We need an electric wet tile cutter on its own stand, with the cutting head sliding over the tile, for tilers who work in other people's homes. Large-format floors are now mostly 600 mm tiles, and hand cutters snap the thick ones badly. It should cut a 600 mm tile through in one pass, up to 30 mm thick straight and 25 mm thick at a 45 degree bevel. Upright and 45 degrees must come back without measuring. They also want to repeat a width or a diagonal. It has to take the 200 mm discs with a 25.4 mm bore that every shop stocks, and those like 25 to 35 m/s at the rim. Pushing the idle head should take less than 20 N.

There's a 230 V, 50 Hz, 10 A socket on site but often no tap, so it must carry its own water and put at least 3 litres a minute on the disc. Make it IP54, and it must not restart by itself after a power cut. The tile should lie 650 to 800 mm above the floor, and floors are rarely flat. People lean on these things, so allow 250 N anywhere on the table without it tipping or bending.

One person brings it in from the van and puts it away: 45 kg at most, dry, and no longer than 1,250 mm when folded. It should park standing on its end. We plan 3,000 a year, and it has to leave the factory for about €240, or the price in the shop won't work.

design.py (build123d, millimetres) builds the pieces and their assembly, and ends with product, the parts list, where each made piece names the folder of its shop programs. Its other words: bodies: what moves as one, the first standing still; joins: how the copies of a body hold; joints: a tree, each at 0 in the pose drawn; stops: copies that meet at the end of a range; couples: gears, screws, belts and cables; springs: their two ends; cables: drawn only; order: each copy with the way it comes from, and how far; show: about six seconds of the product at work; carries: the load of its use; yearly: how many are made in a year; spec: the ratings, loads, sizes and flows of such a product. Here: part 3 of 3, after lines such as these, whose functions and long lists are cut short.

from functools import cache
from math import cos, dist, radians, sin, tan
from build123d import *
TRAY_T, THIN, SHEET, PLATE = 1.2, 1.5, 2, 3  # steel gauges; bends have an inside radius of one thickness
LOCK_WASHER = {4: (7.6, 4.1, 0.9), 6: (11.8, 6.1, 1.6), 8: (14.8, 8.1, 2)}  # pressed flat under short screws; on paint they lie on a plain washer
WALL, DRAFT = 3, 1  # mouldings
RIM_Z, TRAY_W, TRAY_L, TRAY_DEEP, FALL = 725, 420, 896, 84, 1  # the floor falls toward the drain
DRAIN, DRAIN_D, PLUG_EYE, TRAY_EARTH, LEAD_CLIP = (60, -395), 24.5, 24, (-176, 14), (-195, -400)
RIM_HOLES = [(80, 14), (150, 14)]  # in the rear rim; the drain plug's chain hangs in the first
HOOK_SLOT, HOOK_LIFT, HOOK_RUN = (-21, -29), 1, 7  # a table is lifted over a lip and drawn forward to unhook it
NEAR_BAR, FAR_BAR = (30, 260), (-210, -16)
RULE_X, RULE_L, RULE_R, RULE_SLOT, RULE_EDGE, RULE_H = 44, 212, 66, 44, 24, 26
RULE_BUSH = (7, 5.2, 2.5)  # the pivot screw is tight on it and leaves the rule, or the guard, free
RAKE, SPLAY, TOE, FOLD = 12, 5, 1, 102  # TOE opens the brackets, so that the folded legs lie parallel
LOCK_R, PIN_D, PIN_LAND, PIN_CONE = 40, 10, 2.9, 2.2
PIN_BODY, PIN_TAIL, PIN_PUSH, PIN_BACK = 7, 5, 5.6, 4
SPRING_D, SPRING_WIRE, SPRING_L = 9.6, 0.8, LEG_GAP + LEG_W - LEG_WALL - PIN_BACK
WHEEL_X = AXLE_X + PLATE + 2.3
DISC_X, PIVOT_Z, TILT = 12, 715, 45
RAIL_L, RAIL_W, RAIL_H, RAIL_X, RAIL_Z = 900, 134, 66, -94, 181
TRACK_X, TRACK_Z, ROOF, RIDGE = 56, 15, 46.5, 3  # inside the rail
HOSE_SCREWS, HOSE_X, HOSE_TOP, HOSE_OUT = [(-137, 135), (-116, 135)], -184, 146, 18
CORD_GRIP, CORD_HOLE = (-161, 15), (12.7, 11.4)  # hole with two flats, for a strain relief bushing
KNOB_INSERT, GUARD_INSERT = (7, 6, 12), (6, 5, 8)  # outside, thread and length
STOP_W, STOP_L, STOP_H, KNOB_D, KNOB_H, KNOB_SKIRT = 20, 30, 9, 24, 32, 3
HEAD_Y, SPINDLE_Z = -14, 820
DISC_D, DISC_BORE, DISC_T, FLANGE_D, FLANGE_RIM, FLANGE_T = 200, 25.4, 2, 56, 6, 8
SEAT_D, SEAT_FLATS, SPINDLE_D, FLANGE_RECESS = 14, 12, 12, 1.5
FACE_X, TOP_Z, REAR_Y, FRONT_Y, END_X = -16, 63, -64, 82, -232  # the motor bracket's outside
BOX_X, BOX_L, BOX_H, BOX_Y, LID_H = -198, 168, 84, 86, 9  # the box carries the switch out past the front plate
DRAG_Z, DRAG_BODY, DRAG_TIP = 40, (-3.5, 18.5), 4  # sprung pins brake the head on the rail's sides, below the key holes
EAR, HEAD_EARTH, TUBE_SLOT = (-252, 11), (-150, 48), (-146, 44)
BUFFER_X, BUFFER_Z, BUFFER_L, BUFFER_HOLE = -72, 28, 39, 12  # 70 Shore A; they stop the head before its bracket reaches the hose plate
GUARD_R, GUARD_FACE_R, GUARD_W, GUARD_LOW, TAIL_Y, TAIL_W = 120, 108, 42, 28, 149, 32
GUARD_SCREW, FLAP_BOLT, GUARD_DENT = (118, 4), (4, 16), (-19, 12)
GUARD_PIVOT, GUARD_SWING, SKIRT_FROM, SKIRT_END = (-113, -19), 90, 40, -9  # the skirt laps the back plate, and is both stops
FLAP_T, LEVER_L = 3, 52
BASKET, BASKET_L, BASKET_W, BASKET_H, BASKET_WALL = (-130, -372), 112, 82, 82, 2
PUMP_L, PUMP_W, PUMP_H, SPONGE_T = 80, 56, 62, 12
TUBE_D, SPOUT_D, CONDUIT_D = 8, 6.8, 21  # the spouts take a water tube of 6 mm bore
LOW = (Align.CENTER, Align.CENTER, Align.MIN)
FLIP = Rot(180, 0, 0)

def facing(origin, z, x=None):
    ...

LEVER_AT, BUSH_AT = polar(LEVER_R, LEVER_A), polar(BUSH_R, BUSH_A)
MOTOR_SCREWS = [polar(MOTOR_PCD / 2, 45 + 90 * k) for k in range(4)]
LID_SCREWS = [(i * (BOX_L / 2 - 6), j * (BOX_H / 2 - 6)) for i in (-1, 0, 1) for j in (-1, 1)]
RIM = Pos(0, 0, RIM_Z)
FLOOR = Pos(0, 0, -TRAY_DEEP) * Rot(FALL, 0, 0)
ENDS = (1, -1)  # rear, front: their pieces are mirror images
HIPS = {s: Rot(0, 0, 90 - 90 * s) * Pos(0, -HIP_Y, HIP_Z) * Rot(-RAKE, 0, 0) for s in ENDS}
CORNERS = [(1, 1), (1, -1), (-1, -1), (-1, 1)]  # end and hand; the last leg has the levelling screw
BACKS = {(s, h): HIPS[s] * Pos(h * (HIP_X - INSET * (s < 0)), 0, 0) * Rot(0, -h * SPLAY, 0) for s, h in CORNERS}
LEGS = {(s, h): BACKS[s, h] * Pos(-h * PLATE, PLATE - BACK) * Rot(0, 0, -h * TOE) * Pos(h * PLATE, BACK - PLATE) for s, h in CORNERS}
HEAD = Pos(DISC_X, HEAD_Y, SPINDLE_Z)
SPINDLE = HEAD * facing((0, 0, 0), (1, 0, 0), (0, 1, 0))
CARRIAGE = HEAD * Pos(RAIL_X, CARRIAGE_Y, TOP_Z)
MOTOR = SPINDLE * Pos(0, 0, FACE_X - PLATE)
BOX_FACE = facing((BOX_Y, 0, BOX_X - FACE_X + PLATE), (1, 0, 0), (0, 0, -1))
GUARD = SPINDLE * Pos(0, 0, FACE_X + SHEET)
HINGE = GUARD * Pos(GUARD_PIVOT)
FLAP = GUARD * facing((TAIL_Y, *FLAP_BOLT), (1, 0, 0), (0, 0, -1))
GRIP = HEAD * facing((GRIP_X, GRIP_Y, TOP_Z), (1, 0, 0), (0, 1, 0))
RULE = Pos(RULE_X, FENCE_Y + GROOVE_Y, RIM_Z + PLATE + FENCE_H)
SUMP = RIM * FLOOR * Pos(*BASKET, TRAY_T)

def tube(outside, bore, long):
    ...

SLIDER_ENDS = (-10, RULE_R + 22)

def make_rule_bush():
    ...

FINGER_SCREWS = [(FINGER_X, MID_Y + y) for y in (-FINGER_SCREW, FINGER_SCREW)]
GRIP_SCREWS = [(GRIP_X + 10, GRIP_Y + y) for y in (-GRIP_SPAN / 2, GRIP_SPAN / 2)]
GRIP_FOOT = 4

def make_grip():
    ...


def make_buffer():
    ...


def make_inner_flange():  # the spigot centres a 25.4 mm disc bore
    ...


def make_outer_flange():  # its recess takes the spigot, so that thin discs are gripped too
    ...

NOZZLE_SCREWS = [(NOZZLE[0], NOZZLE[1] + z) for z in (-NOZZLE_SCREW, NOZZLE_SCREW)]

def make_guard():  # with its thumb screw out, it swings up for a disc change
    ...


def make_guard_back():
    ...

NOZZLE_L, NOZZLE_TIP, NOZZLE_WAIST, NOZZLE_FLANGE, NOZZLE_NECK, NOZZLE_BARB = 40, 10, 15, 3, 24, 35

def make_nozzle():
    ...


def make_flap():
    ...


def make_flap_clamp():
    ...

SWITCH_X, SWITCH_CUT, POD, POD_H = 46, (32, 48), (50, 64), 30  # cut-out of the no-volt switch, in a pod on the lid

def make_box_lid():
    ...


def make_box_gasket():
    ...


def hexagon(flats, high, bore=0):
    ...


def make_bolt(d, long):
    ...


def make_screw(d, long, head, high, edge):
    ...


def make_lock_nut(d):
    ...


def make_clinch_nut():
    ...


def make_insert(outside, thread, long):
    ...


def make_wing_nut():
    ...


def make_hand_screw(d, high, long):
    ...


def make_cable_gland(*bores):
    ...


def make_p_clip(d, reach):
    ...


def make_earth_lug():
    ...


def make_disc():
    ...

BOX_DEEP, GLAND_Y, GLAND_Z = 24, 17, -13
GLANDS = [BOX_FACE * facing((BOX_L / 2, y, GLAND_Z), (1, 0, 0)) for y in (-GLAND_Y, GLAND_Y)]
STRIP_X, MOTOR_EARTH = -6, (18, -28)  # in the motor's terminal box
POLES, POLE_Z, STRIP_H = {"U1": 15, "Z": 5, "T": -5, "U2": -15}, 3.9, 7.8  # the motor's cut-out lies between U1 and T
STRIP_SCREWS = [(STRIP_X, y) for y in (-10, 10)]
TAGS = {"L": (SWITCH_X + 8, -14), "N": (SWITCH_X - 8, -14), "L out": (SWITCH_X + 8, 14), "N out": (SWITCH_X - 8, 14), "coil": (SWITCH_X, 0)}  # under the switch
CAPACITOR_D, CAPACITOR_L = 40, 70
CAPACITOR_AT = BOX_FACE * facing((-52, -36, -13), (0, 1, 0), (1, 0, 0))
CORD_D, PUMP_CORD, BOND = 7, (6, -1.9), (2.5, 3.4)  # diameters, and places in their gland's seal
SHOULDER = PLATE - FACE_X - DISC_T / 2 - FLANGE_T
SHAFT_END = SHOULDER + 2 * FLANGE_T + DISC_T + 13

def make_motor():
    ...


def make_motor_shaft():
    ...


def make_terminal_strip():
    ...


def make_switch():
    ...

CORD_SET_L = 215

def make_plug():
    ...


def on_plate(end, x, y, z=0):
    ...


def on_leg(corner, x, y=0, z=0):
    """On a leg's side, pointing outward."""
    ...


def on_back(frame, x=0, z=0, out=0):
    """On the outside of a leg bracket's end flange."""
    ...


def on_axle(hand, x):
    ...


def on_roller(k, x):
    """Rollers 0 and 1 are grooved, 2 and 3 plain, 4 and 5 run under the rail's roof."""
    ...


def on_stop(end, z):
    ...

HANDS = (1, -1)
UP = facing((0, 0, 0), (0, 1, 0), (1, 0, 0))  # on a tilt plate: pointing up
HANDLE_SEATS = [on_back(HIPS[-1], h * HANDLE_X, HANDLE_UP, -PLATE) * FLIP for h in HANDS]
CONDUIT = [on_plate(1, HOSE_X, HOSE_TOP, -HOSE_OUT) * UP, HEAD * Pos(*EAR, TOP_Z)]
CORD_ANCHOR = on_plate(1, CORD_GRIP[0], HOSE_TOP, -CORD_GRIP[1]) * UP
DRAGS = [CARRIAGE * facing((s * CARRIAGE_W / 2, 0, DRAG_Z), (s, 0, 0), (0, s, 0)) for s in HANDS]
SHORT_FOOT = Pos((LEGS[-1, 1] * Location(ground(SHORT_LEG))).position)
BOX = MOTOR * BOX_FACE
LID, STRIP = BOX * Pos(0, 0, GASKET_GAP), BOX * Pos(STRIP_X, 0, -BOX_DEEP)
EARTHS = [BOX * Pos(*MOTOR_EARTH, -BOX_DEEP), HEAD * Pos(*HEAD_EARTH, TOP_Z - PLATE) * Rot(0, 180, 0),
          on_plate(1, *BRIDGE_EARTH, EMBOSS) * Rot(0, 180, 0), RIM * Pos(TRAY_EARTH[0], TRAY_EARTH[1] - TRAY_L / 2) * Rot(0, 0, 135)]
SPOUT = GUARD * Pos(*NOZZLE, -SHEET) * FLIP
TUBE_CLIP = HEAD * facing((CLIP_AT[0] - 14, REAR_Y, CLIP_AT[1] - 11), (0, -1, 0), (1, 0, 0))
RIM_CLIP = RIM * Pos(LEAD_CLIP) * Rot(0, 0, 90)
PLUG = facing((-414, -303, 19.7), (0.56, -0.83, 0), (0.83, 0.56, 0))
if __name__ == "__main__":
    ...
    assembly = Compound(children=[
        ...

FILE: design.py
        *[HEAD * Pos(*p, TOP_Z + PLATE) * make_screw(5, 12, 8.5, 5, 0.5) for p in FINGER_SCREWS],  # Indicator screw
        *[HEAD * Pos(*p, TOP_Z - PLATE) * FLIP * make_lock_nut(5) for p in FINGER_SCREWS],  # Indicator nut

        GRIP * make_grip(),  # Grip-1
        *[HEAD * Pos(*p, TOP_Z + GRIP_FOOT) * hexagon(10, 5.2, 6) for p in GRIP_SCREWS],  # Grip nut
        *[HEAD * Pos(*p, TOP_Z - PLATE) * FLIP * make_screw(6, 16, 10.5, 3.3, 2.7) for p in GRIP_SCREWS],  # Grip screw
        *[HEAD * facing((BUFFER_X, y, BUFFER_Z), (0, y, 0)) * make_buffer() for y in (REAR_Y, FRONT_Y)],  # Buffer
        TUBE_CLIP * make_p_clip(TUBE_D, 11),  # Tube clip-1
        TUBE_CLIP * Pos(0, 0, 2.4) * make_screw(4, 6, 8, 3.1, 1.7),  # Clip screw-1
        MOTOR * make_motor(),  # Motor-1
        MOTOR * make_motor_shaft(),  # Motor shaft-1
        STRIP * make_terminal_strip(),  # Terminal strip-1
        *[STRIP * facing((-8.5, y, POLE_Z), (1, 0, 0)) * tube(5.4, 3.5, 17) for y in POLES.values()],  # Terminal
        *[BOX * Pos(*p, STRIP_H - BOX_DEEP) * make_screw(3, 12, 5.6, 2.4, 1.3) for p in STRIP_SCREWS],  # Strip screw

        *[place * make_earth_lug() for place in EARTHS],  # Earth lug
        *[place * Pos(0, 0, 0.8) * tube(*LOCK_WASHER[4]) for place in EARTHS],  # Earth lock washer
        *[place * Pos(0, 0, 1.7) * make_screw(4, 8, 8, 3.1, 1.7) for place in EARTHS],  # Earth screw
        RIM_CLIP * make_p_clip(BOND[0], 8),  # Lead clip-1
        RIM_CLIP * Pos(0, 0, 2.4) * make_screw(4, 8, 8, 3.1, 1.7),  # Rim screw-1
        RIM_CLIP * Pos(0, 0, -TRAY_T) * FLIP * hexagon(7, 3.2, 4),  # Rim nut-1
        MOTOR * CAPACITOR_AT * Cylinder(CAPACITOR_D / 2, CAPACITOR_L, align=LOW),  # Capacitor-1
        MOTOR * GLANDS[0] * make_cable_gland((10, 0)),  # Cable gland-1
        MOTOR * GLANDS[1] * make_cable_gland(PUMP_CORD, BOND),  # Twin gland-1
        BOX * make_box_gasket(),  # Box gasket-1
        LID * make_box_lid(),  # Box lid-1
        LID * Pos(SWITCH_X, 0, POD_H) * make_switch(),  # Switch-1
        *[LID * Pos(*p, LID_H) * make_screw(4, 20, 8, 3.1, 1.7) for p in LID_SCREWS],  # Lid screw
        GUARD * make_guard_back(),  # Guard back-1
        *[GUARD * Pos(p) * make_screw(5, 12, 9.5, 2.75, 2.3) for p in MOTOR_SCREWS],  # Motor screw
        SPINDLE * Pos(0, 0, -DISC_T / 2) * FLIP * make_inner_flange(),  # Inner flange-1
        SPINDLE * make_disc(),  # Disc-1
        SPINDLE * Pos(0, 0, DISC_T / 2) * make_outer_flange(),  # Outer flange-1
        SPINDLE * Pos(0, 0, DISC_T / 2 + FLANGE_T) * hexagon(18, 10.8, SPINDLE_D),  # Disc nut-1
        GUARD * make_guard(),  # Guard-1

        GUARD * Pos(*GUARD_SCREW, -SHEET) * FLIP * make_clinch_nut(),  # Guard clinch nut-1
        GUARD * Pos(*GUARD_SCREW, TAIL_W) * make_hand_screw(16, 10, 40),  # Guard screw-1
        HINGE * Pos(0, 0, 0.3) * FLIP * make_insert(*GUARD_INSERT),  # Guard insert-1
        HINGE * Pos(0, 0, 0.3 - RULE_BUSH[2]) * make_rule_bush(),  # Guard bush-1
        HINGE * Pos(0, 0, 0.3 - RULE_BUSH[2]) * FLIP * make_screw(5, 10, 9.5, 3.7, 2),  # Guard pivot-1
        SPOUT * make_nozzle(),  # Nozzle-1
        *[GUARD * Pos(*p, -SHEET - NOZZLE_FLANGE) * FLIP * make_screw(4, 12, 8, 3.1, 1.7) for p in NOZZLE_SCREWS],  # Nozzle screw
        *[GUARD * Pos(p) * make_lock_nut(4) for p in NOZZLE_SCREWS],  # Nozzle nut
        FLAP * make_flap(),  # Flap-1
        FLAP * Pos(0, 0, FLAP_T) * make_flap_clamp(),  # Flap clamp-1
        FLAP * Pos(0, 0, -WALL - 0.4) * FLIP * make_bolt(6, 16),  # Flap bolt-1
        FLAP * Pos(0, 0, FLAP_T + SHEET) * make_wing_nut(),  # Wing nut-1
        PLUG * make_plug(),  # Plug-1
    ])


# ---- The product

GREY, BLACK = "#c6c7c9", "#1e1e1e"
STEEL, STRONG, TUBE, BAR, ALU, NYLON = "steel DC01", "structural steel S355", "mild steel S235", "free-cutting steel 11SMnPb30", "aluminium 6063-T6", "PA6-GF30"
MADE = {
    (STEEL, GREY + " paint"): "Tray, Rear wall, Front wall, Crossbar, Floor beam, Narrow table, Wide table, Fence mount, Support, Support rib, Guard back",
    (STRONG, GREY + " paint"): "Rear bracket A, Rear bracket B, Front bracket A, Front bracket B, Wheel bracket A, Wheel bracket B, Motor bracket, Face plate",
    (STEEL, "zinc steel"): "Fence angle, Angle rule, Rear plate, Front plate, Stop lug, Stop tab, Pointer, Hose plate, Carriage, Flap clamp",
    (STRONG, "zinc steel"): "Indicator, Keeper arm",
    (TUBE, GREY + " paint"): "Leg A, Leg B, Leg C, Foot plate, Handle",
    (BAR, "zinc steel"): "Axle, Pivot bush, Stop bush, Rule bush, Leg sleeve, Spacer, Inner flange, Outer flange",
    ("cold-heading steel C10C", "zinc steel"): "Lock pin",
    ("stainless steel 304", "stainless steel"): "Lock spring",
    (ALU, "aluminium"): "Rail, Near bar, Far bar, Slider",
    ("aluminium 5052-H32", "black anodised aluminium"): "Rail scale, Fence scale",
    ("PP", GREY + " plastic"): "Pad A, Pad B, Wheel, Wheel cap, Basket, Bumper",
    ("TPE", GREY + " rubber"): "Foot A, Foot B, Near cap, Far cap",
    (NYLON, GREY + " plastic"): "Guard, Grip, Stop block, Nozzle",
    (NYLON, BLACK + " plastic"): "Stop knob",
    (NYLON + " V0", GREY + " plastic"): "Box lid",
    ("acetal (POM)", "white plastic"): "Grooved roller, Plain roller",
    ("rubber EPDM", "black rubber"): "Mat, Drain plug",
    ("rubber EPDM", GREY + " rubber"): "Buffer, Flap",
    ("foam", "dark grey foam"): "Sponge, Box gasket",
}
STANDARD = {  # screws without a lock nut or jam nut, but for the earth screws, go in with thread locker, which the joins leave out
    "ISO4017 M8x40": "Leg bolt", "ISO4017 M8x20": "Rail bolt, Handle bolt", "ISO4017 M6x20": "Stop bolt", "ISO4017 M6x16": "Wheel bolt, Carriage bolt",
    "ISO4017 M6x16 A2": "Flap bolt", "ISO4017 M6x12": "Mount bolt", "ISO4017 M5x20": "Upright stop, Bevel stop",
    "ISO4762 M6x12": "Support screw, Angle screw", "ISO4762 M5x12": "Indicator screw", "ISO4762 M5x10": "Fence screw",
    "ISO7380 M8x30": "Bush screw", "ISO7380 M6x25": "Roller screw", "ISO7380 M6x16": "Pivot screw, Grip screw", "ISO7380 M5x12 A2": "Motor screw",
    "ISO7045 M5x10": "Rule screw", "ISO7045 M5x10 A2": "Guard pivot", "ISO7045 M4x20": "Lid screw", "ISO7045 M4x12 A2": "Nozzle screw", "ISO7045 M4x8": "Bumper screw, Earth screw, Rim screw",
    "ISO7045 M4x6": "Pad screw, Hose plate screw, Clip screw", "ISO7045 M3x12": "Strip screw",
    "ISO7040 M8": "Leg nut", "ISO7040 M6": "Pivot nut, Roller nut, Wheel nut, Carriage nut", "ISO7040 M5": "Indicator nut", "ISO10511 M4": "Nozzle nut, Basket nut",
    "ISO4032 M8": "Drag nut", "ISO4032 M6": "Grip nut", "ISO4032 M5": "Fence nut, Upright nut, Bevel nut", "ISO4032 M4": "Rim nut", "DIN315 M6": "Wing nut",
    "CLINCH M6": "Support clinch nut, Mount clinch nut, Angle clinch nut, Guard clinch nut", "INSERT M6x12": "Knob insert", "INSERT M5x8": "Guard insert",
    "ISO7089 M10": "Wheel washer", "ISO7089 M8": "Leg washer, Lever washer, Handle washer", "ISO7089 M6": "Mount washer, Support washer",
    "DIN6799 8": "Wheel clip", "DIN6799 4": "Pin clip", "GLAND M16": "Cable gland",
}
STAINLESS = ("Flap bolt", "Wing nut", "Motor screw", "Nozzle screw", "Nozzle nut", "Guard pivot", "Basket nut")  # in the spray


def thread(male, d, pitch, z0, z1, at=(0, 0), frame=Location()):
    return {"male": male, "d": d, "pitch": pitch, "from": point(frame, *at, z0), "to": point(frame, *at, z1)}


def unit(name, material, finish, grams, *threads):
    return {"bought": name, "material": material, "finish": finish, "grams": grams, "threads": list(threads)}


def point(frame, x=0, y=0, z=0):
    return list((frame * Pos(x, y, z)).position)


def way(frame, x=0, y=0, z=1):
    return list(Vector(point(frame, x, y, z)) - frame.position)


def copies(name, *numbers):
    """Name-1 to Name-n, or the numbers given."""
    return [f"{name}-{n}" for n in (numbers if len(numbers) > 1 else range(1, numbers[0] + 1))]


def each(names, n=1):
    return [f"{name}-{n}" for name in names.split(", ")]


def put(names, source, travel=40):
    return {"put": names if isinstance(names, list) else [names], "from": way(source) if isinstance(source, Location) else list(source), "travel": travel}


def stack(names, numbers, source, travel=40):
    """Washers, and then their screws."""
    return [put(copies(name, *numbers), source, travel) for name in names.split(", ")]


def group(name, source, travel, first, *steps):
    return [{"group": name, "steps": [{"put": first if isinstance(first, list) else [first]}, *steps]}, put("@" + name, source, travel)]


def joint(name, kind, on, frame, limits=None, **more):
    return {"name": name, "type": kind, "on": on, "moves": name, "at": point(frame), "axis": way(frame), **({"range": limits} if limits else {}), **more}


def cable(d, finish, *places):
    return {"d": d, "finish": finish, "through": [[body, point(frame), way(frame)] for body, frame in places]}


BEARING = "sealed ball bearing 626-2RS, 6 x 19 x 6"
MOTOR_UNIT = "single-phase saw motor 230 V 800 W 2950 rpm IP54, with thermal cut-out on its own lead"
STRIP_UNIT = "screw terminal block, four poles at 10 mm, 450 V 32 A"
PIECES = {name: {"folder": name.lower().replace(" ", "_"), "material": material, "finish": finish} for (material, finish), names in MADE.items() for name in names.split(", ")}
PIECES |= {name: {"bought": size} | ({"finish": "stainless steel" if name in STAINLESS else "zinc steel"} if size.startswith(("ISO", "DIN")) else {})
           for size, names in STANDARD.items() for name in names.split(", ")}
PIECES |= {
    "Guard bush": PIECES["Rule bush"],
    "Motor": unit(MOTOR_UNIT, "aluminium", GREY + " paint", 6500, *[thread(False, 5, 0.8, 0, -10, p) for p in MOTOR_SCREWS],
                  *[thread(False, 4, 0.7, 0, -12, p, BOX_FACE) for p in LID_SCREWS], thread(False, 4, 0.7, -BOX_DEEP, -BOX_DEEP - 8, MOTOR_EARTH, BOX_FACE),
                  *[thread(False, 3, 0.5, -BOX_DEEP, -BOX_DEEP - 8, p, BOX_FACE) for p in STRIP_SCREWS], *[thread(False, 16, 1.5, 0, -4, frame=g) for g in GLANDS]),
    "Motor shaft": unit(MOTOR_UNIT, "steel C45", "steel", 350, thread(True, SPINDLE_D, 1.75, SHOULDER + FLANGE_T + 1, SHAFT_END)),
    "Terminal strip": unit(STRIP_UNIT, "PA6", "white plastic", 6), "Terminal": unit(STRIP_UNIT, "brass", "brass", 1.9),
    "Earth lug": unit("crimped earth lug for an M4 screw", "copper", "tin", 1),
    **dict.fromkeys(("Earth lock washer", "Hose plate lock washer"), unit("spring lock washer M4, DIN 127 B", "spring steel", "zinc steel", 0.2)),
    **dict.fromkeys(("Mount lock washer", "Angle lock washer", "Support lock washer"), unit("spring lock washer M6, DIN 127 B", "spring steel", "zinc steel", 0.9)),
    **dict.fromkeys(("Rail lock washer", "Handle lock washer"), unit("spring lock washer M8, DIN 127 B", "spring steel", "zinc steel", 1.7)),
    "Inner ring": unit(BEARING, "stainless steel", "steel", 3), "Outer ring": unit(BEARING, "stainless steel", "steel", 5),
    "Capacitor": unit("motor run capacitor 16 uF 450 V, 40 x 70, plain base, with leads", "ABS", "white plastic", 105),
    "Switch": unit("two-pole no-volt release switch 250 V 16 A IP55, with a fifth tag for its coil", "PA6", "black plastic", 60),
    "Plug": unit("earthed mains plug CEE 7/7 250 V 10 A, with in-line RCD and rubber cord 3 x 1 mm2", "PVC", "black plastic", 400),  # the RCD trips at 10 mA; the socket's circuit holds the fuse
    "Pump": unit("submersible pump 230 V 35 W, 1200 l/h, 3 m head, at most 80 x 56 x 62, with thermal cut-out and cord", "ABS", "black plastic", 480),
    "Disc": unit("continuous-rim diamond disc 200 x 25.4", "steel", "steel", 480),
    "Disc nut": unit("hexagon nut M12 left-hand", "steel", "zinc steel", 15, thread(False, SPINDLE_D, 1.75, 0, 10.8)),
    "Lever": unit("adjustable clamping lever M8 x 16, lever 52 mm", "steel", BLACK + " plastic", 45, thread(True, 8, 1.25, 0, -16)),
    "Rule knob": unit("star knob 30, M6 x 10 stud", "steel", BLACK + " plastic", 14, thread(True, 6, 1, 0, -10)),
    "Guard screw": unit("knurled thumb screw M6 x 40", "steel", "zinc steel", 20, thread(True, 6, 1, -20, -40)),
    "Levelling screw": unit("levelling foot M10 x 40, fluted base 34", "steel", BLACK + " plastic", 40, thread(True, 10, 1.5, 17, 57)),
    "Levelling nut": unit("fluted thumb nut M10", "steel", BLACK + " plastic", 15, thread(False, 10, 1.5, 0, 8)),
    "Drag pin": unit("spring plunger M8 x 22 with acetal pin, 20 N", "steel", "zinc steel", 7, thread(True, 8, 1.25, *DRAG_BODY)),
    "Weld nut": unit("hexagon weld nut DIN 929 M8", "mild steel", GREY + " paint", 5, thread(False, 8, 1.25, -0.9, 5.6)),
    "Basket stud": unit("weld stud M4 x 10, ISO 13918 PT", "stainless steel", "stainless steel", 1, thread(True, 4, 0.7, 2, 10)),
    "Cord grip": unit("strain relief bushing, hole 12.7 x 11.4, round cord 7.2", "PA6", "black plastic", 2),
    "Handle insert": unit("weld-in tube insert M8 for a 17 mm bore", "mild steel", "steel", 25, thread(False, 8, 1.25, 0, 18)),
    "Conduit gland": unit("conduit gland M20 for 21 mm conduit", "PA6", "black plastic", 12, thread(True, 20, 1.5, 0, -10)),
    "Conduit nut": unit("gland lock nut M20 x 1.5", "PA6", "black plastic", 3, thread(False, 20, 1.5, 0, 5)),
    "Twin gland": unit("cable gland M16 with a two-hole seal", "PA6", "black plastic", 8, thread(True, 16, 1.5, 0, -8)),
    "Tube clip": unit("nylon P-clip 8", "PA6", GREY + " plastic", 1), "Lead clip": unit("nylon P-clip 2.5", "PA6", GREY + " plastic", 1),
}

X, Y, Z, MINUS_X, MINUS_Y, DOWN = (1, 0, 0), (0, 1, 0), (0, 0, 1), (-1, 0, 0), (0, -1, 0), (0, 0, -1)
ALONG = facing((0, 0, 0), Y)
LEG_PARTS = [("Rear bracket A-1", "Leg B-1", "Foot B-1", "Pad A-1"), ("Rear bracket B-1", "Leg A-1", "Foot A-1", "Pad B-1"),
             ("Front bracket B-1", "Leg A-2", "Foot A-2", "Pad B-2"), ("Front bracket A-1", "Leg C-1", "Foot plate-1", "Pad A-2")]
STAND = [(n, corner, *names) for n, (corner, names) in enumerate(zip(CORNERS, LEG_PARTS), 1)]
BRIDGE_ENDS = [(1, 1, "rear", "Rear plate-1", "Rear wall-1"), (2, -1, "front", "Front plate-1", "Front wall-1")]
TYRES = [*copies("Grooved roller", 2), *copies("Plain roller", 2)]
FEED = [-RAIL_L / 2 + BUFFER_L - REAR_Y - HEAD_Y, RAIL_L / 2 - BUFFER_L - FRONT_Y - HEAD_Y]
STOP_RUN = {s: -s * (RAIL_L / 2 - STOP_L / 2) - on_stop(s, 0).position.Y for s in ENDS}
LOOSE, LEVER_OUT, KNOB_OUT, SCREW_OUT = 90, 6 * 360, 8 * 360, 44 * 360  # a quarter turn frees each clamp; so many take it off
SLIDER_RUN, SLIDER_OUT = 120, NEAR_BAR[1] + 2 - RULE_X - SLIDER_ENDS[0]
STOPS_FREE = {"rear knob": LOOSE, "front knob": LOOSE, "rule knob": LOOSE}
STOPS_AWAY = {"rear stop": STOP_RUN[1], "front stop": STOP_RUN[-1], "slider": SLIDER_RUN}
LEVERS_FREE = {"rear lever": LOOSE, "front lever": LOOSE}
POLE, FAR_POLE = ({name: ("head", STRIP * facing((5 * s, y, POLE_Z), (s, 0, 0))) for name, y in POLES.items()} for s in (1, -1))
TAG = {name: ("head", LID * Pos(*p, POD_H - 38) * FLIP) for name, p in TAGS.items()}
EARTHING = "Earth lug, Earth lock washer, Earth screw"
EARTH = [(body, place * facing((13, 0, 1.5), X)) for body, place in zip(("head", "head", "bridge", "frame"), EARTHS)]
CORD_END, PUMP_END = (("head", MOTOR * g * Pos(0, 0, -8) * FLIP) for g in GLANDS)
CAPACITOR = [("head", MOTOR * CAPACITOR_AT * facing((10, y, CAPACITOR_L), (1, 0, 0.3))) for y in (-4, 4)]


def into(end):
    return end[0], end[1] * FLIP


def earthing(n):
    return [put(copy, EARTHS[n - 1], 50) for copy in each(EARTHING, n)]


# The conduit leans out over the far side: it is long enough to leave both glands in wide bends at the front stop.
ARCH = [("bridge", CONDUIT[0] * Pos(0, 0, 20)), ("bridge", facing((-182, -387, 953), (-0.27, 0.86, 0.43))), ("head", facing((-421, -10, 936), (-0.51, 0.86, 0))),
        ("head", facing((-414, 89, 971), (0.75, 0.52, 0.41))), ("head", facing((-286, 48, 982), (0.69, -0.68, -0.25))), ("head", CONDUIT[1] * Pos(0, 0, 20) * FLIP)]
PAST_TAB = ("bridge", on_plate(1, CORD_GRIP[0] + 22, HOSE_TOP - 4, -12) * UP)
# The mains cord is tied along the conduit's far side.
BESIDE = [(body, Pos(off) * frame) for (body, frame), off in zip(ARCH[1:], ((-9, 3, -11), (-6, -4, -13), (-5, 13, -6), (4, 10, -11)))]

# The water tube swings round behind the cowl, in a wide loop, into the bracket's rear corner
TUBE_LOOP = [("head", HEAD * facing(at, heading)) for at, heading in (
    ((END_X - 70, -4, 2), (-0.7, -0.6, -0.1)), ((END_X - 78, REAR_Y + 2, 24), (1, -1, 1)), ((END_X + 34, REAR_Y + 16, 53), X))]


def slack(z):
    """A loop over the tray, below the motor's path, which pays out as the bridge tilts."""
    return [("frame", facing((-142, -332, z), (-1, 0.5, 0))), ("frame", facing((-202, -372, z), MINUS_Y)), ("bridge", facing((z - 916, -427, 790), Z))]


def in_conduit(x, y):
    """The way over the arch, for a line that lies at x, y in the conduit's glands."""
    return [("bridge", CONDUIT[0] * Pos(x, y, -12)), *ARCH, ("head", CONDUIT[1] * Pos(x, y, -12) * FLIP)]


def to_gland(k, y=0):
    """From the conduit's end along the motor, and through a gland into its box."""
    gland = MOTOR * GLANDS[k] * Pos(0, y)
    return [("head", facing((gland * Pos(0, 0, 42)).position + Vector(0, -16, 0), Y)), *[("head", gland * Pos(0, 0, z) * FLIP) for z in (25, -8)]]


product = {
    "name": "Electric wet tile cutter with sliding head on a folding stand",
    "yearly": 3000,
    "pieces": PIECES,
    "bodies": {
        "frame": ["Tray-1"],
        **{f"leg {n}": [leg, foot, f"Lock spring-{n}"] for n, _, _, leg, foot, _ in STAND},
        "leveller": ["Levelling screw-1"], "levelling nut": ["Levelling nut-1"],
        **{f"pin {n}": each("Lock pin, Pin clip", n) for n, *_ in STAND},
        **{f"wheel {n}": each("Wheel, Wheel cap", n) for n in (1, 2)},
        "slider": each("Slider, Rule bush, Rule screw"), "rule": ["Angle rule-1"], "rule knob": ["Rule knob-1"],
        "bridge": [*each("Rail, Rail scale, Rear plate, Front plate, Bumper, Hose plate, Conduit gland, Conduit nut, Cord grip"), *each(EARTHING, 3), *copies("Rail bolt", 6), *copies("Rail lock washer", 6),
                   *[c for n in (1, 2) for c in each("Stop lug, Stop tab, Upright stop, Bevel stop, Upright nut, Bevel nut, Bumper screw, Hose plate lock washer, Hose plate screw", n)]],
        **{f"{end} {body}": each(names, n) for n, _, end, *_ in BRIDGE_ENDS for body, names in (("lever", "Lever"), ("stop", "Stop block, Stop bolt"), ("knob", "Stop knob, Knob insert"))},
        "head": [*each("Motor bracket, Face plate, Carriage, Indicator, Grip, Tube clip, Clip screw, Motor, Capacitor, Terminal strip, Box gasket, Box lid, Switch, Guard back, "
                       "Guard clinch nut, Cable gland, Twin gland, Nozzle"), *each("Conduit gland, Conduit nut", 2),
                 *[c for n in range(1, 7) for c in each("Inner ring, Spacer, Roller screw, Lid screw", n)],
                 *[c for n in range(1, 5) for c in each("Carriage bolt, Carriage nut, Roller nut, Motor screw, Terminal", n)],
                 *[c for n in (1, 2) for c in each("Indicator screw, Indicator nut, Grip nut, Grip screw, Buffer, Keeper arm, Drag pin, Drag nut, Strip screw, Nozzle screw, Nozzle nut, " + EARTHING, n)]],
        "guard": each("Guard, Guard insert, Guard bush, Guard pivot, Flap, Flap clamp, Flap bolt, Wing nut"), "guard screw": ["Guard screw-1"],
        **{f"roller {k + 1}": [f"Outer ring-{k + 1}", *TYRES[k:k + 1]] for k in range(6)},
        "spindle": each("Motor shaft, Inner flange, Disc, Outer flange, Disc nut"),
    },

    "joins": [  # the welds are MIG seams, but for the stud, the projection-welded nuts and the spot-welded ribs and lugs
        *[[c, "Tray-1", "weld"] for c in ["Rear wall-1", "Front wall-1", "Floor beam-1", *copies("Crossbar", 3), *[parts[0] for parts in LEG_PARTS]]],
        ["Basket stud-1", "Tray-1", "weld"], ["Face plate-1", "Motor bracket-1", "weld"], ["Guard insert-1", "Guard-1", "press"], ["Cord grip-1", "Hose plate-1", "snap"],
        *[[foot, leg, "weld" if n == 4 else "press"] for n, _, _, leg, foot, _ in STAND],
        *[join for n in range(1, 5) for join in ([f"Pin clip-{n}", f"Lock pin-{n}", "snap"], [f"Angle clinch nut-{n}", "Fence mount-1", "press"])],
        *[join for n, _, _, plate, wall in BRIDGE_ENDS for join in (
            [f"Support rib-{n}", f"Support-{n}", "weld"], [f"Weld nut-{3 * n - 2}", f"Support rib-{n}", "weld"], [f"Weld nut-{3 * n - 1}", f"Support-{n}", "weld"],
            [f"Weld nut-{3 * n}", f"Support-{n}", "weld"], [f"Stop lug-{n}", plate, "weld"], [f"Stop tab-{n}", plate, "weld"], [f"Handle insert-{n}", "Handle-1", "weld"],
            [f"Support clinch nut-{2 * n - 1}", wall, "press"], [f"Support clinch nut-{2 * n}", wall, "press"], [f"Mount clinch nut-{n}", "Tray-1", "press"],
            [f"Wheel cap-{n}", f"Wheel-{n}", "snap"], [f"Wheel clip-{n}", "Axle-1", "snap"], [f"Stop knob-{n}", f"Knob insert-{n}", "overmould"],
            [f"Buffer-{n}", "Motor bracket-1", "snap"], [f"Sponge-{n}", "Basket-1", "rests"])],
        *[[tyre, f"Outer ring-{n}", "snap"] for n, tyre in enumerate(TYRES, 1)],
        *[[f"Mat-{n}", "Narrow table-1" if n <= 3 else "Wide table-1", "glue"] for n in range(1, 8)],
        *[[table, bar, "rests"] for table in each("Narrow table, Wide table") for bar in copies("Crossbar", 3)],
        ["Drain plug-1", "Tray-1", "snap"], ["Pump-1", "Basket-1", "rests"],  # the pump also sticks by its suction cups
        ["Near cap-1", "Near bar-1", "press"], ["Far cap-1", "Far bar-1", "press"], ["Fence scale-1", "Near bar-1", "glue"], ["Fence scale-2", "Far bar-1", "glue"],
        ["Rail scale-1", "Rail-1", "glue"], ["Guard clinch nut-1", "Guard back-1", "press"], ["Switch-1", "Box lid-1", "snap"], ["Capacitor-1", "Motor-1", "glue"],
    ],

    "joints": [
        *[j for n, c, bracket, *_ in STAND for j in (
            joint(f"leg {n}", "hinge", "frame", LEGS[c] * facing((0, 0, 0), X), [0, FOLD], after={f"pin {n}": PIN_PUSH}, lifted=True, holds_by=[f"Lock pin-{n}", bracket]),
            joint(f"pin {n}", "slide", f"leg {n}", on_leg(c, 0, 0, -LOCK_R) * FLIP, [0, PIN_PUSH]))],
        joint("leveller", "screw", "leg 4", SHORT_FOOT, [0, 900], pitch=1.5, after={"levelling nut": -930}, holds_by=["Levelling nut-1", "Foot plate-1"]),
        joint("levelling nut", "screw", "leveller", SHORT_FOOT, [-930, 0], pitch=1.5),
        *[joint(f"wheel {n}", "hinge", "frame", on_axle(h, WHEEL_X)) for n, h in enumerate(HANDS, 1)],
        joint("slider", "slide", "frame", RULE * facing((0, 0, 0), X), [0, SLIDER_OUT], after={"rule knob": LOOSE}, comes_out=True, holds_by=["Slider-1", "Near bar-1"]),
        joint("rule", "hinge", "slider", RULE, [0, 90], after={"rule knob": LOOSE}, holds_by=["Rule knob-1", "Angle rule-1"]),
        joint("rule knob", "screw", "slider", RULE * Pos(RULE_SLOT, 0), [0, KNOB_OUT], pitch=1, comes_out=True),
        joint("bridge", "hinge", "frame", Pos(DISC_X, 0, PIVOT_Z) * ALONG, [0, TILT], after=LEVERS_FREE, holds_by=["Lever washer-1", "Rear plate-1"]),
        *[j for n, s, end, *_ in BRIDGE_ENDS for j in (
            joint(f"{end} lever", "screw", "frame", on_plate(s, *LEVER_AT), [0, LEVER_OUT], pitch=1.25, comes_out=True),
            joint(f"{end} stop", "slide", "bridge", on_stop(s, 0) * ALONG, sorted([0, STOP_RUN[s]]), after={f"{end} knob": LOOSE}, holds_by=[f"Stop block-{n}", "Rail-1"]),
            joint(f"{end} knob", "screw", f"{end} stop", on_stop(s, 0), [0, KNOB_OUT], pitch=1, comes_out=True))],
        joint("head", "slide", "bridge", CARRIAGE * ALONG, FEED, after=STOPS_FREE | STOPS_AWAY),
        *[joint(f"roller {k + 1}", "hinge", "head", on_roller(k, TRACK_X)) for k in range(6)],
        joint("spindle", "hinge", "head", SPINDLE),
        joint("guard screw", "screw", "head", GUARD * Pos(GUARD_SCREW), [0, SCREW_OUT], pitch=1, comes_out=True),
        joint("guard", "hinge", "head", HINGE, [0, GUARD_SWING], after={"guard screw": SCREW_OUT}, holds_by=["Guard screw-1", "Guard-1"]),
    ],
    "stops": [
        {"joint": "bridge", "at": 0, "between": ["Upright stop-1", "Support-1"]}, {"joint": "bridge", "at": TILT, "between": ["Bevel stop-1", "Stop bush-1"]},
        *[{"joint": "guard", "at": at, "between": ["Guard-1", "Guard back-1"]} for at in (0, GUARD_SWING)],
        *[{"joint": "head", "at": at, "between": [f"Buffer-{n}", plate]} for at, (n, _, _, plate, _) in zip(FEED, BRIDGE_ENDS)],
        *[{"joint": f"{end} stop", "at": at, "between": [f"Stop block-{n}", other]} for n, s, end, plate, _ in BRIDGE_ENDS for at, other in ((0, "Indicator-1"), (STOP_RUN[s], plate))],
        *[stop for n, _, bracket, leg, *_ in STAND for stop in ({"joint": f"leg {n}", "at": 0, "between": [leg, bracket]},
          {"joint": f"pin {n}", "at": 0, "between": [f"Pin clip-{n}", leg]}, {"joint": f"pin {n}", "at": PIN_PUSH, "between": [f"Lock pin-{n}", leg]})],
    ],
    "couples": [{"follows": f"roller {n}", "drive": "head", "between": [tyre, "Rail-1"], "friction": True} for n, tyre in enumerate(TYRES, 1)],
    "springs": [{"copy": f"Lock spring-{n}", "from": [f"leg {n}", point(on_leg(c, -PIN_BACK - SPRING_L, 0, -LOCK_R))], "to": [f"pin {n}", point(on_leg(c, -PIN_BACK, 0, -LOCK_R))]} for n, c, *_ in STAND],
    "cables": [
        cable(CONDUIT_D, "black rubber", *ARCH),  # it carries the water tube, the pump's cord and a bonding lead
        cable(TUBE_D, GREY + " plastic", ("frame", SUMP * Pos(20, 0, BASKET_WALL + PUMP_H + 6)), *slack(746), *in_conduit(0, -3.8),
              *TUBE_LOOP, ("head", HEAD * facing((TUBE_SLOT[0] - 1, REAR_Y + PLATE / 2, TUBE_SLOT[1]), (1, -0.8, 0))),
              ("head", TUBE_CLIP * facing((0, 11, TUBE_D / 2 + 1.2), X)), ("head", SPOUT * Pos(0, 0, NOZZLE_L - 10) * FLIP)),
        cable(PUMP_CORD[0], "black rubber", ("frame", SUMP * Pos(-8, 0, BASKET_WALL + PUMP_H)), *slack(739), *in_conduit(2, 4.2), *to_gland(1, PUMP_CORD[1])),
        cable(CORD_D, "black rubber", ("frame", PLUG * Pos(0, 0, CORD_SET_L)), ("frame", facing((-264, -503, 90), (0.09, 0.2, 1))), ("frame", facing((-222, -410, 730), (0.05, 0, 1))),
              *[("bridge", CORD_ANCHOR * Pos(0, 0, z)) for z in (-10, 7)], *BESIDE, ("head", HEAD * facing((EAR[0] - 30, EAR[1] + 14, TOP_Z), DOWN)), *to_gland(0)),
        cable(BOND[0], "green plastic", EARTH[3], ("frame", RIM_CLIP * facing((0, 8, BOND[0] / 2 + 1.2), X)), ("frame", facing((-191, -335, 730), X)),
              ("frame", facing((-182, -390, 730), MINUS_Y)), slack(734)[-1], PAST_TAB, into(EARTH[2])),
        cable(BOND[0], "green plastic", EARTH[2], into(PAST_TAB), *in_conduit(-4.6, 3.5), ("head", HEAD * facing((END_X + 6, 44, 52), X)), into(EARTH[1])),
        cable(BOND[0], "green plastic", EARTH[1], ("head", HEAD * facing((END_X - 6, 48, 50), MINUS_X)), *to_gland(1, BOND[1]), into(EARTH[0])),
        *[cable(2, "red plastic", FAR_POLE[name], ("head", STRIP * Pos(-20, y) * FLIP)) for name, y in POLES.items()],  # the leads of the windings and the cut-out
        *[cable(2, colour + " plastic", a, into(b)) for colour, a, b in (  # the switch's coil is fed through the cut-out, so a hot motor stays off
            ("brown", CORD_END, TAG["L"]), ("blue", CORD_END, TAG["N"]), ("green", CORD_END, EARTH[0]), ("brown", TAG["L out"], POLE["U1"]), ("blue", TAG["N out"], POLE["U2"]),
            ("black", TAG["coil"], POLE["T"]), ("brown", PUMP_END, POLE["U1"]), ("blue", PUMP_END, POLE["U2"]), ("green", PUMP_END, EARTH[0]),
            ("black", CAPACITOR[0], FAR_POLE["U1"]), ("black", CAPACITOR[1], FAR_POLE["Z"]))],
        cable(2, "stainless steel", ("frame", RIM * FLOOR * Pos(DRAIN[0] + PLUG_EYE, DRAIN[1], 11)), ("frame", RIM * facing((130, -400, -50), Z)),  # the drain plug's chain
              ("frame", RIM * Pos(RIM_HOLES[0][0], RIM_HOLES[0][1] - TRAY_L / 2))),
    ],
    "order": [
        {"put": ["Tray-1"]}, put("Crossbar-2", Y, 450), put("Crossbar-1", MINUS_Y, 260), put("Crossbar-3", Y, 200), put("Floor beam-1", way(FLOOR, 0, 1, 0), 120),
        put("Basket stud-1", Z, 100), put(copies("Mount clinch nut", 2), DOWN, 10),
        *[step for n, s, end, _, wall in BRIDGE_ENDS for step in group(f"{end} wall", (0, -s, 0), 40, wall, put(copies("Support clinch nut", 2 * n - 1, 2 * n), DOWN, 10))],
        put([parts[0] for parts in LEG_PARTS], DOWN), *earthing(4), put("Lead clip-1", Z), put("Rim screw-1", Z),
        {"put": ["Rim nut-1"], "path": [[0, 0, -8], [30, 30, 0], [0, 0, 40]]},
        *[step for n, c, _, leg, foot, pad in STAND for step in (
            *group(f"leg {n}", way(LEGS[c], 0, 1, 0), 90, leg, put(foot, LEGS[c] * FLIP), put(f"Leg sleeve-{n}", LEGS[c], 30)),
            put(f"Leg bolt-{n}", on_leg(c, 0), 45), put(f"Leg washer-{n}", on_leg(c, 0) * FLIP, 15), put(f"Leg nut-{n}", on_leg(c, 0) * FLIP, 15),
            put(f"Lock spring-{n}", on_leg(c, 0)), put(f"Lock pin-{n}", on_leg(c, 0)), put(f"Pin clip-{n}", way(LEGS[c], 0, 1, 0)),
            put(pad, on_back(BACKS[c])), put(f"Pad screw-{n}", on_back(BACKS[c])))],
        *group("leveller", DOWN, 40, "Levelling screw-1", put("Levelling nut-1", Z, 45)),
        *group("axle", on_back(HIPS[1]), 40, "Axle-1", put("Wheel bracket A-1", X), put("Wheel bracket B-1", MINUS_X)),
        put(copies("Wheel bolt", 4), on_back(HIPS[1]), 20), put(copies("Wheel nut", 4), on_back(HIPS[1]) * FLIP, 12),
        *[step for n, h in enumerate(HANDS, 1) for step in (put(f"Wheel washer-{n}", (h, 0, 0)), put(f"Wheel-{n}", (h, 0, 0)),
          {"put": [f"Wheel clip-{n}"], "path": [way(on_axle(h, 0), -16, 0, 0), [20 * h, 0, 0]]}, put(f"Wheel cap-{n}", (h, 0, 0)))],
        *group("handle", on_back(HIPS[-1]), 40, "Handle-1", put(copies("Handle insert", 2), on_back(HIPS[-1]) * FLIP)),
        *stack("Handle washer, Handle lock washer, Handle bolt", [2], HANDLE_SEATS[0], 24),
        put("Drain plug-1", Z, 120), put("Basket-1", Z, 120), put("Basket nut-1", Z, 120), put("Pump-1", Z, 120), put(copies("Sponge", 2), Z, 120),
        *[step for table, mats in (("Narrow table", (1, 2, 3)), ("Wide table", (4, 5, 6, 7))) for step in (
            {"group": table, "steps": [{"put": [table + "-1"]}, *[put(mat, Z) for mat in copies("Mat", *mats)]]},
            {"put": ["@" + table], "path": [[0, 0, HOOK_LIFT + 0.2], [0, HOOK_RUN, 0], [0, 0, 40]]})],
        *[step for n, s, *_ in BRIDGE_ENDS for step in group(
            f"support {n}", Z, 40, f"Support-{n}", put(f"Support rib-{n}", (0, s, 0)), put(copies("Weld nut", 3 * n - 2, 3 * n - 1, 3 * n), (0, s, 0)))],
        *stack("Support washer, Support lock washer, Support screw", [4], Z, 110),
        {"group": "head", "steps": [
            {"put": ["Motor bracket-1"]}, put("Face plate-1", X), put("Buffer-1", MINUS_Y), put("Buffer-2", Y),
            *group("grip", Z, 40, "Grip-1", put(copies("Grip nut", 2), MINUS_X)), put(copies("Grip screw", 2), DOWN),
            put("Tube clip-1", MINUS_Y), put("Clip screw-1", MINUS_Y), *earthing(2),
            *group("carriage", Z, 40, "Carriage-1", *[step for k in range(6) for step in (
                *group(f"roller {k + 1}", on_roller(k, 0), 30, each("Inner ring, Outer ring", k + 1), *[put(t, on_roller(k, 0) * FLIP) for t in TYRES[k:k + 1]],
                       put(f"Roller screw-{k + 1}", on_roller(k, 0)), put(f"Spacer-{k + 1}", on_roller(k, 0) * FLIP)),
                put(f"Roller nut-{k + 1}" if k < 4 else f"Keeper arm-{k - 3}", on_roller(k, 0) * FLIP, 12))],
                   *[put(f"{name}-{n}", place, 30) for n, place in enumerate(DRAGS, 1) for name in ("Drag pin", "Drag nut")]),
            put(copies("Carriage bolt", 4), Z, 70), put("Indicator-1", Z), put(copies("Indicator screw", 2), Z, 15), put([*copies("Carriage nut", 4), *copies("Indicator nut", 2)], DOWN),
            {"group": "motor", "steps": [
                {"put": each("Motor, Motor shaft")}, *earthing(1), put(["Terminal strip-1", *copies("Terminal", 4)], Y, 60), put(copies("Strip screw", 2), Y, 60),
                put("Capacitor-1", Y, 60), put(each("Cable gland, Twin gland"), MINUS_X, 15), put("Box gasket-1", Y),
                *group("lid", Y, 50, "Box lid-1", put("Switch-1", Y, 50)), put(copies("Lid screw", 6), Y)]},
            {"put": ["@motor"], "path": [[-48, 0, 0], [0, 0, -140]]}, put("Conduit gland-2", Z), put("Conduit nut-2", DOWN),
            *group("guard back", X, 60, "Guard back-1", put(each("Guard clinch nut, Nozzle"), MINUS_X), put(copies("Nozzle screw", 2), MINUS_X), put(copies("Nozzle nut", 2), X)),
            put(copies("Motor screw", 4), X), *[put(c, X) for c in each("Inner flange, Disc, Outer flange, Disc nut")],
            *group("guard", X, 60, "Guard-1", put("Guard insert-1", MINUS_X), {"put": ["Flap bolt-1"], "path": [[0, -16.5, 0], [-30, 0, 0]]}, put("Flap-1", Y), put("Flap clamp-1", Y), put("Wing nut-1", Y)),
            put("Guard bush-1", MINUS_X, 15), put("Guard pivot-1", MINUS_X, 15), put("Guard screw-1", X, 50)]},
        *group("bridge", Z, 160, "Rail-1", put("Rail scale-1", Z), put("@head", Y, 560),
               *[step for n, s, end, plate, _ in BRIDGE_ENDS for step in (
                   *group(f"{end} stop", (0, -s, 0), 480, f"Stop block-{n}", put(f"Stop bolt-{n}", DOWN), *group(f"{end} knob", Z, 30, f"Knob insert-{n}", put(f"Stop knob-{n}", Z))),
                   *group(f"{end} plate", (0, -s, 0), 40, plate, put(f"Stop lug-{n}", (0, s, 0)), put(f"Stop tab-{n}", (0, -s, 0)), put(f"Pivot bush-{n}", (0, s, 0)),
                          put(f"Upright nut-{n}", DOWN, 8), put(each("Upright stop, Bevel stop", n), DOWN, 22), put(f"Bevel nut-{n}", Z, 16)))],
               *stack("Rail lock washer, Rail bolt", [3], MINUS_Y), *stack("Rail lock washer, Rail bolt", [4, 5, 6], Y),
               put("Hose plate-1", Y), *stack("Hose plate lock washer, Hose plate screw", [2], Y), *earthing(3),
               put("Conduit gland-1", Z), put("Conduit nut-1", DOWN), put("Cord grip-1", Z, 20)),
        *[put(c, (0, -s, 0)) for n, s, *_ in BRIDGE_ENDS for c in [*each("Pivot screw, Stop bush", n), *["Pointer-1"] * (s < 0), *each("Bush screw, Lever washer, Lever", n)]],
        *[{"put": [f"Pivot nut-{n}"], "path": [[0, 36 * s, 0], [0, 0, 60]]} for n, s, *_ in BRIDGE_ENDS],
        put("Bumper-1", MINUS_Y), put(copies("Bumper screw", 2), MINUS_Y, 125),
        {"group": "mount", "steps": [{"put": ["Fence mount-1"]}, put(copies("Angle clinch nut", 4), DOWN)]}, {"put": ["@mount"], "path": [[0, 0, 25], [450, 0, 0]]},
        *stack("Mount washer, Mount lock washer, Mount bolt", [2], Z),
        *[step for n, h, side in ((1, 1, "Near"), (2, -1, "Far")) for step in group(
            f"fence {n}", Z, 40, f"{side} bar-1", put(f"Fence scale-{n}", Z), put(f"Fence nut-{2 * n - (h > 0)}", (h, 0, 0), 200), put(f"Fence nut-{2 * n - (h < 0)}", (h, 0, 0), 200),
            put(f"Fence angle-{n}", Y), put(copies("Fence screw", 2 * n - 1, 2 * n), Y), put(f"{side} cap-1", (h, 0, 0)))],
        *stack("Angle lock washer, Angle screw", [4], Z), put("Slider-1", X, 240), put("Angle rule-1", Z), put("Rule bush-1", Z), put(each("Rule screw, Rule knob"), Z), put("Plug-1", Z),
    ],
    "show": [  # the disc turns the way of the guard's arrow, so that the cut tightens its left-hand nut
        {"move": STOPS_FREE, "seconds": 0.4}, {"move": STOPS_AWAY, "seconds": 0.8}, {"move": {"head": FEED[0] + 10, "spindle": -720}, "seconds": 1},
        {"move": {"head": FEED[1] - 2, "spindle": -2880}, "seconds": 2, "steady": True}, {"move": {"head": 0, "spindle": -3600, **LEVERS_FREE}, "seconds": 0.8},
        {"move": {"bridge": TILT}, "seconds": 1.2},
    ],
    "carries": [{"on": ["Mat-2", "Mat-5"], "newtons": 250}],
    "spec": {"volts": 230, "watts": 800, "ip": 54, "grams": 39000},
}
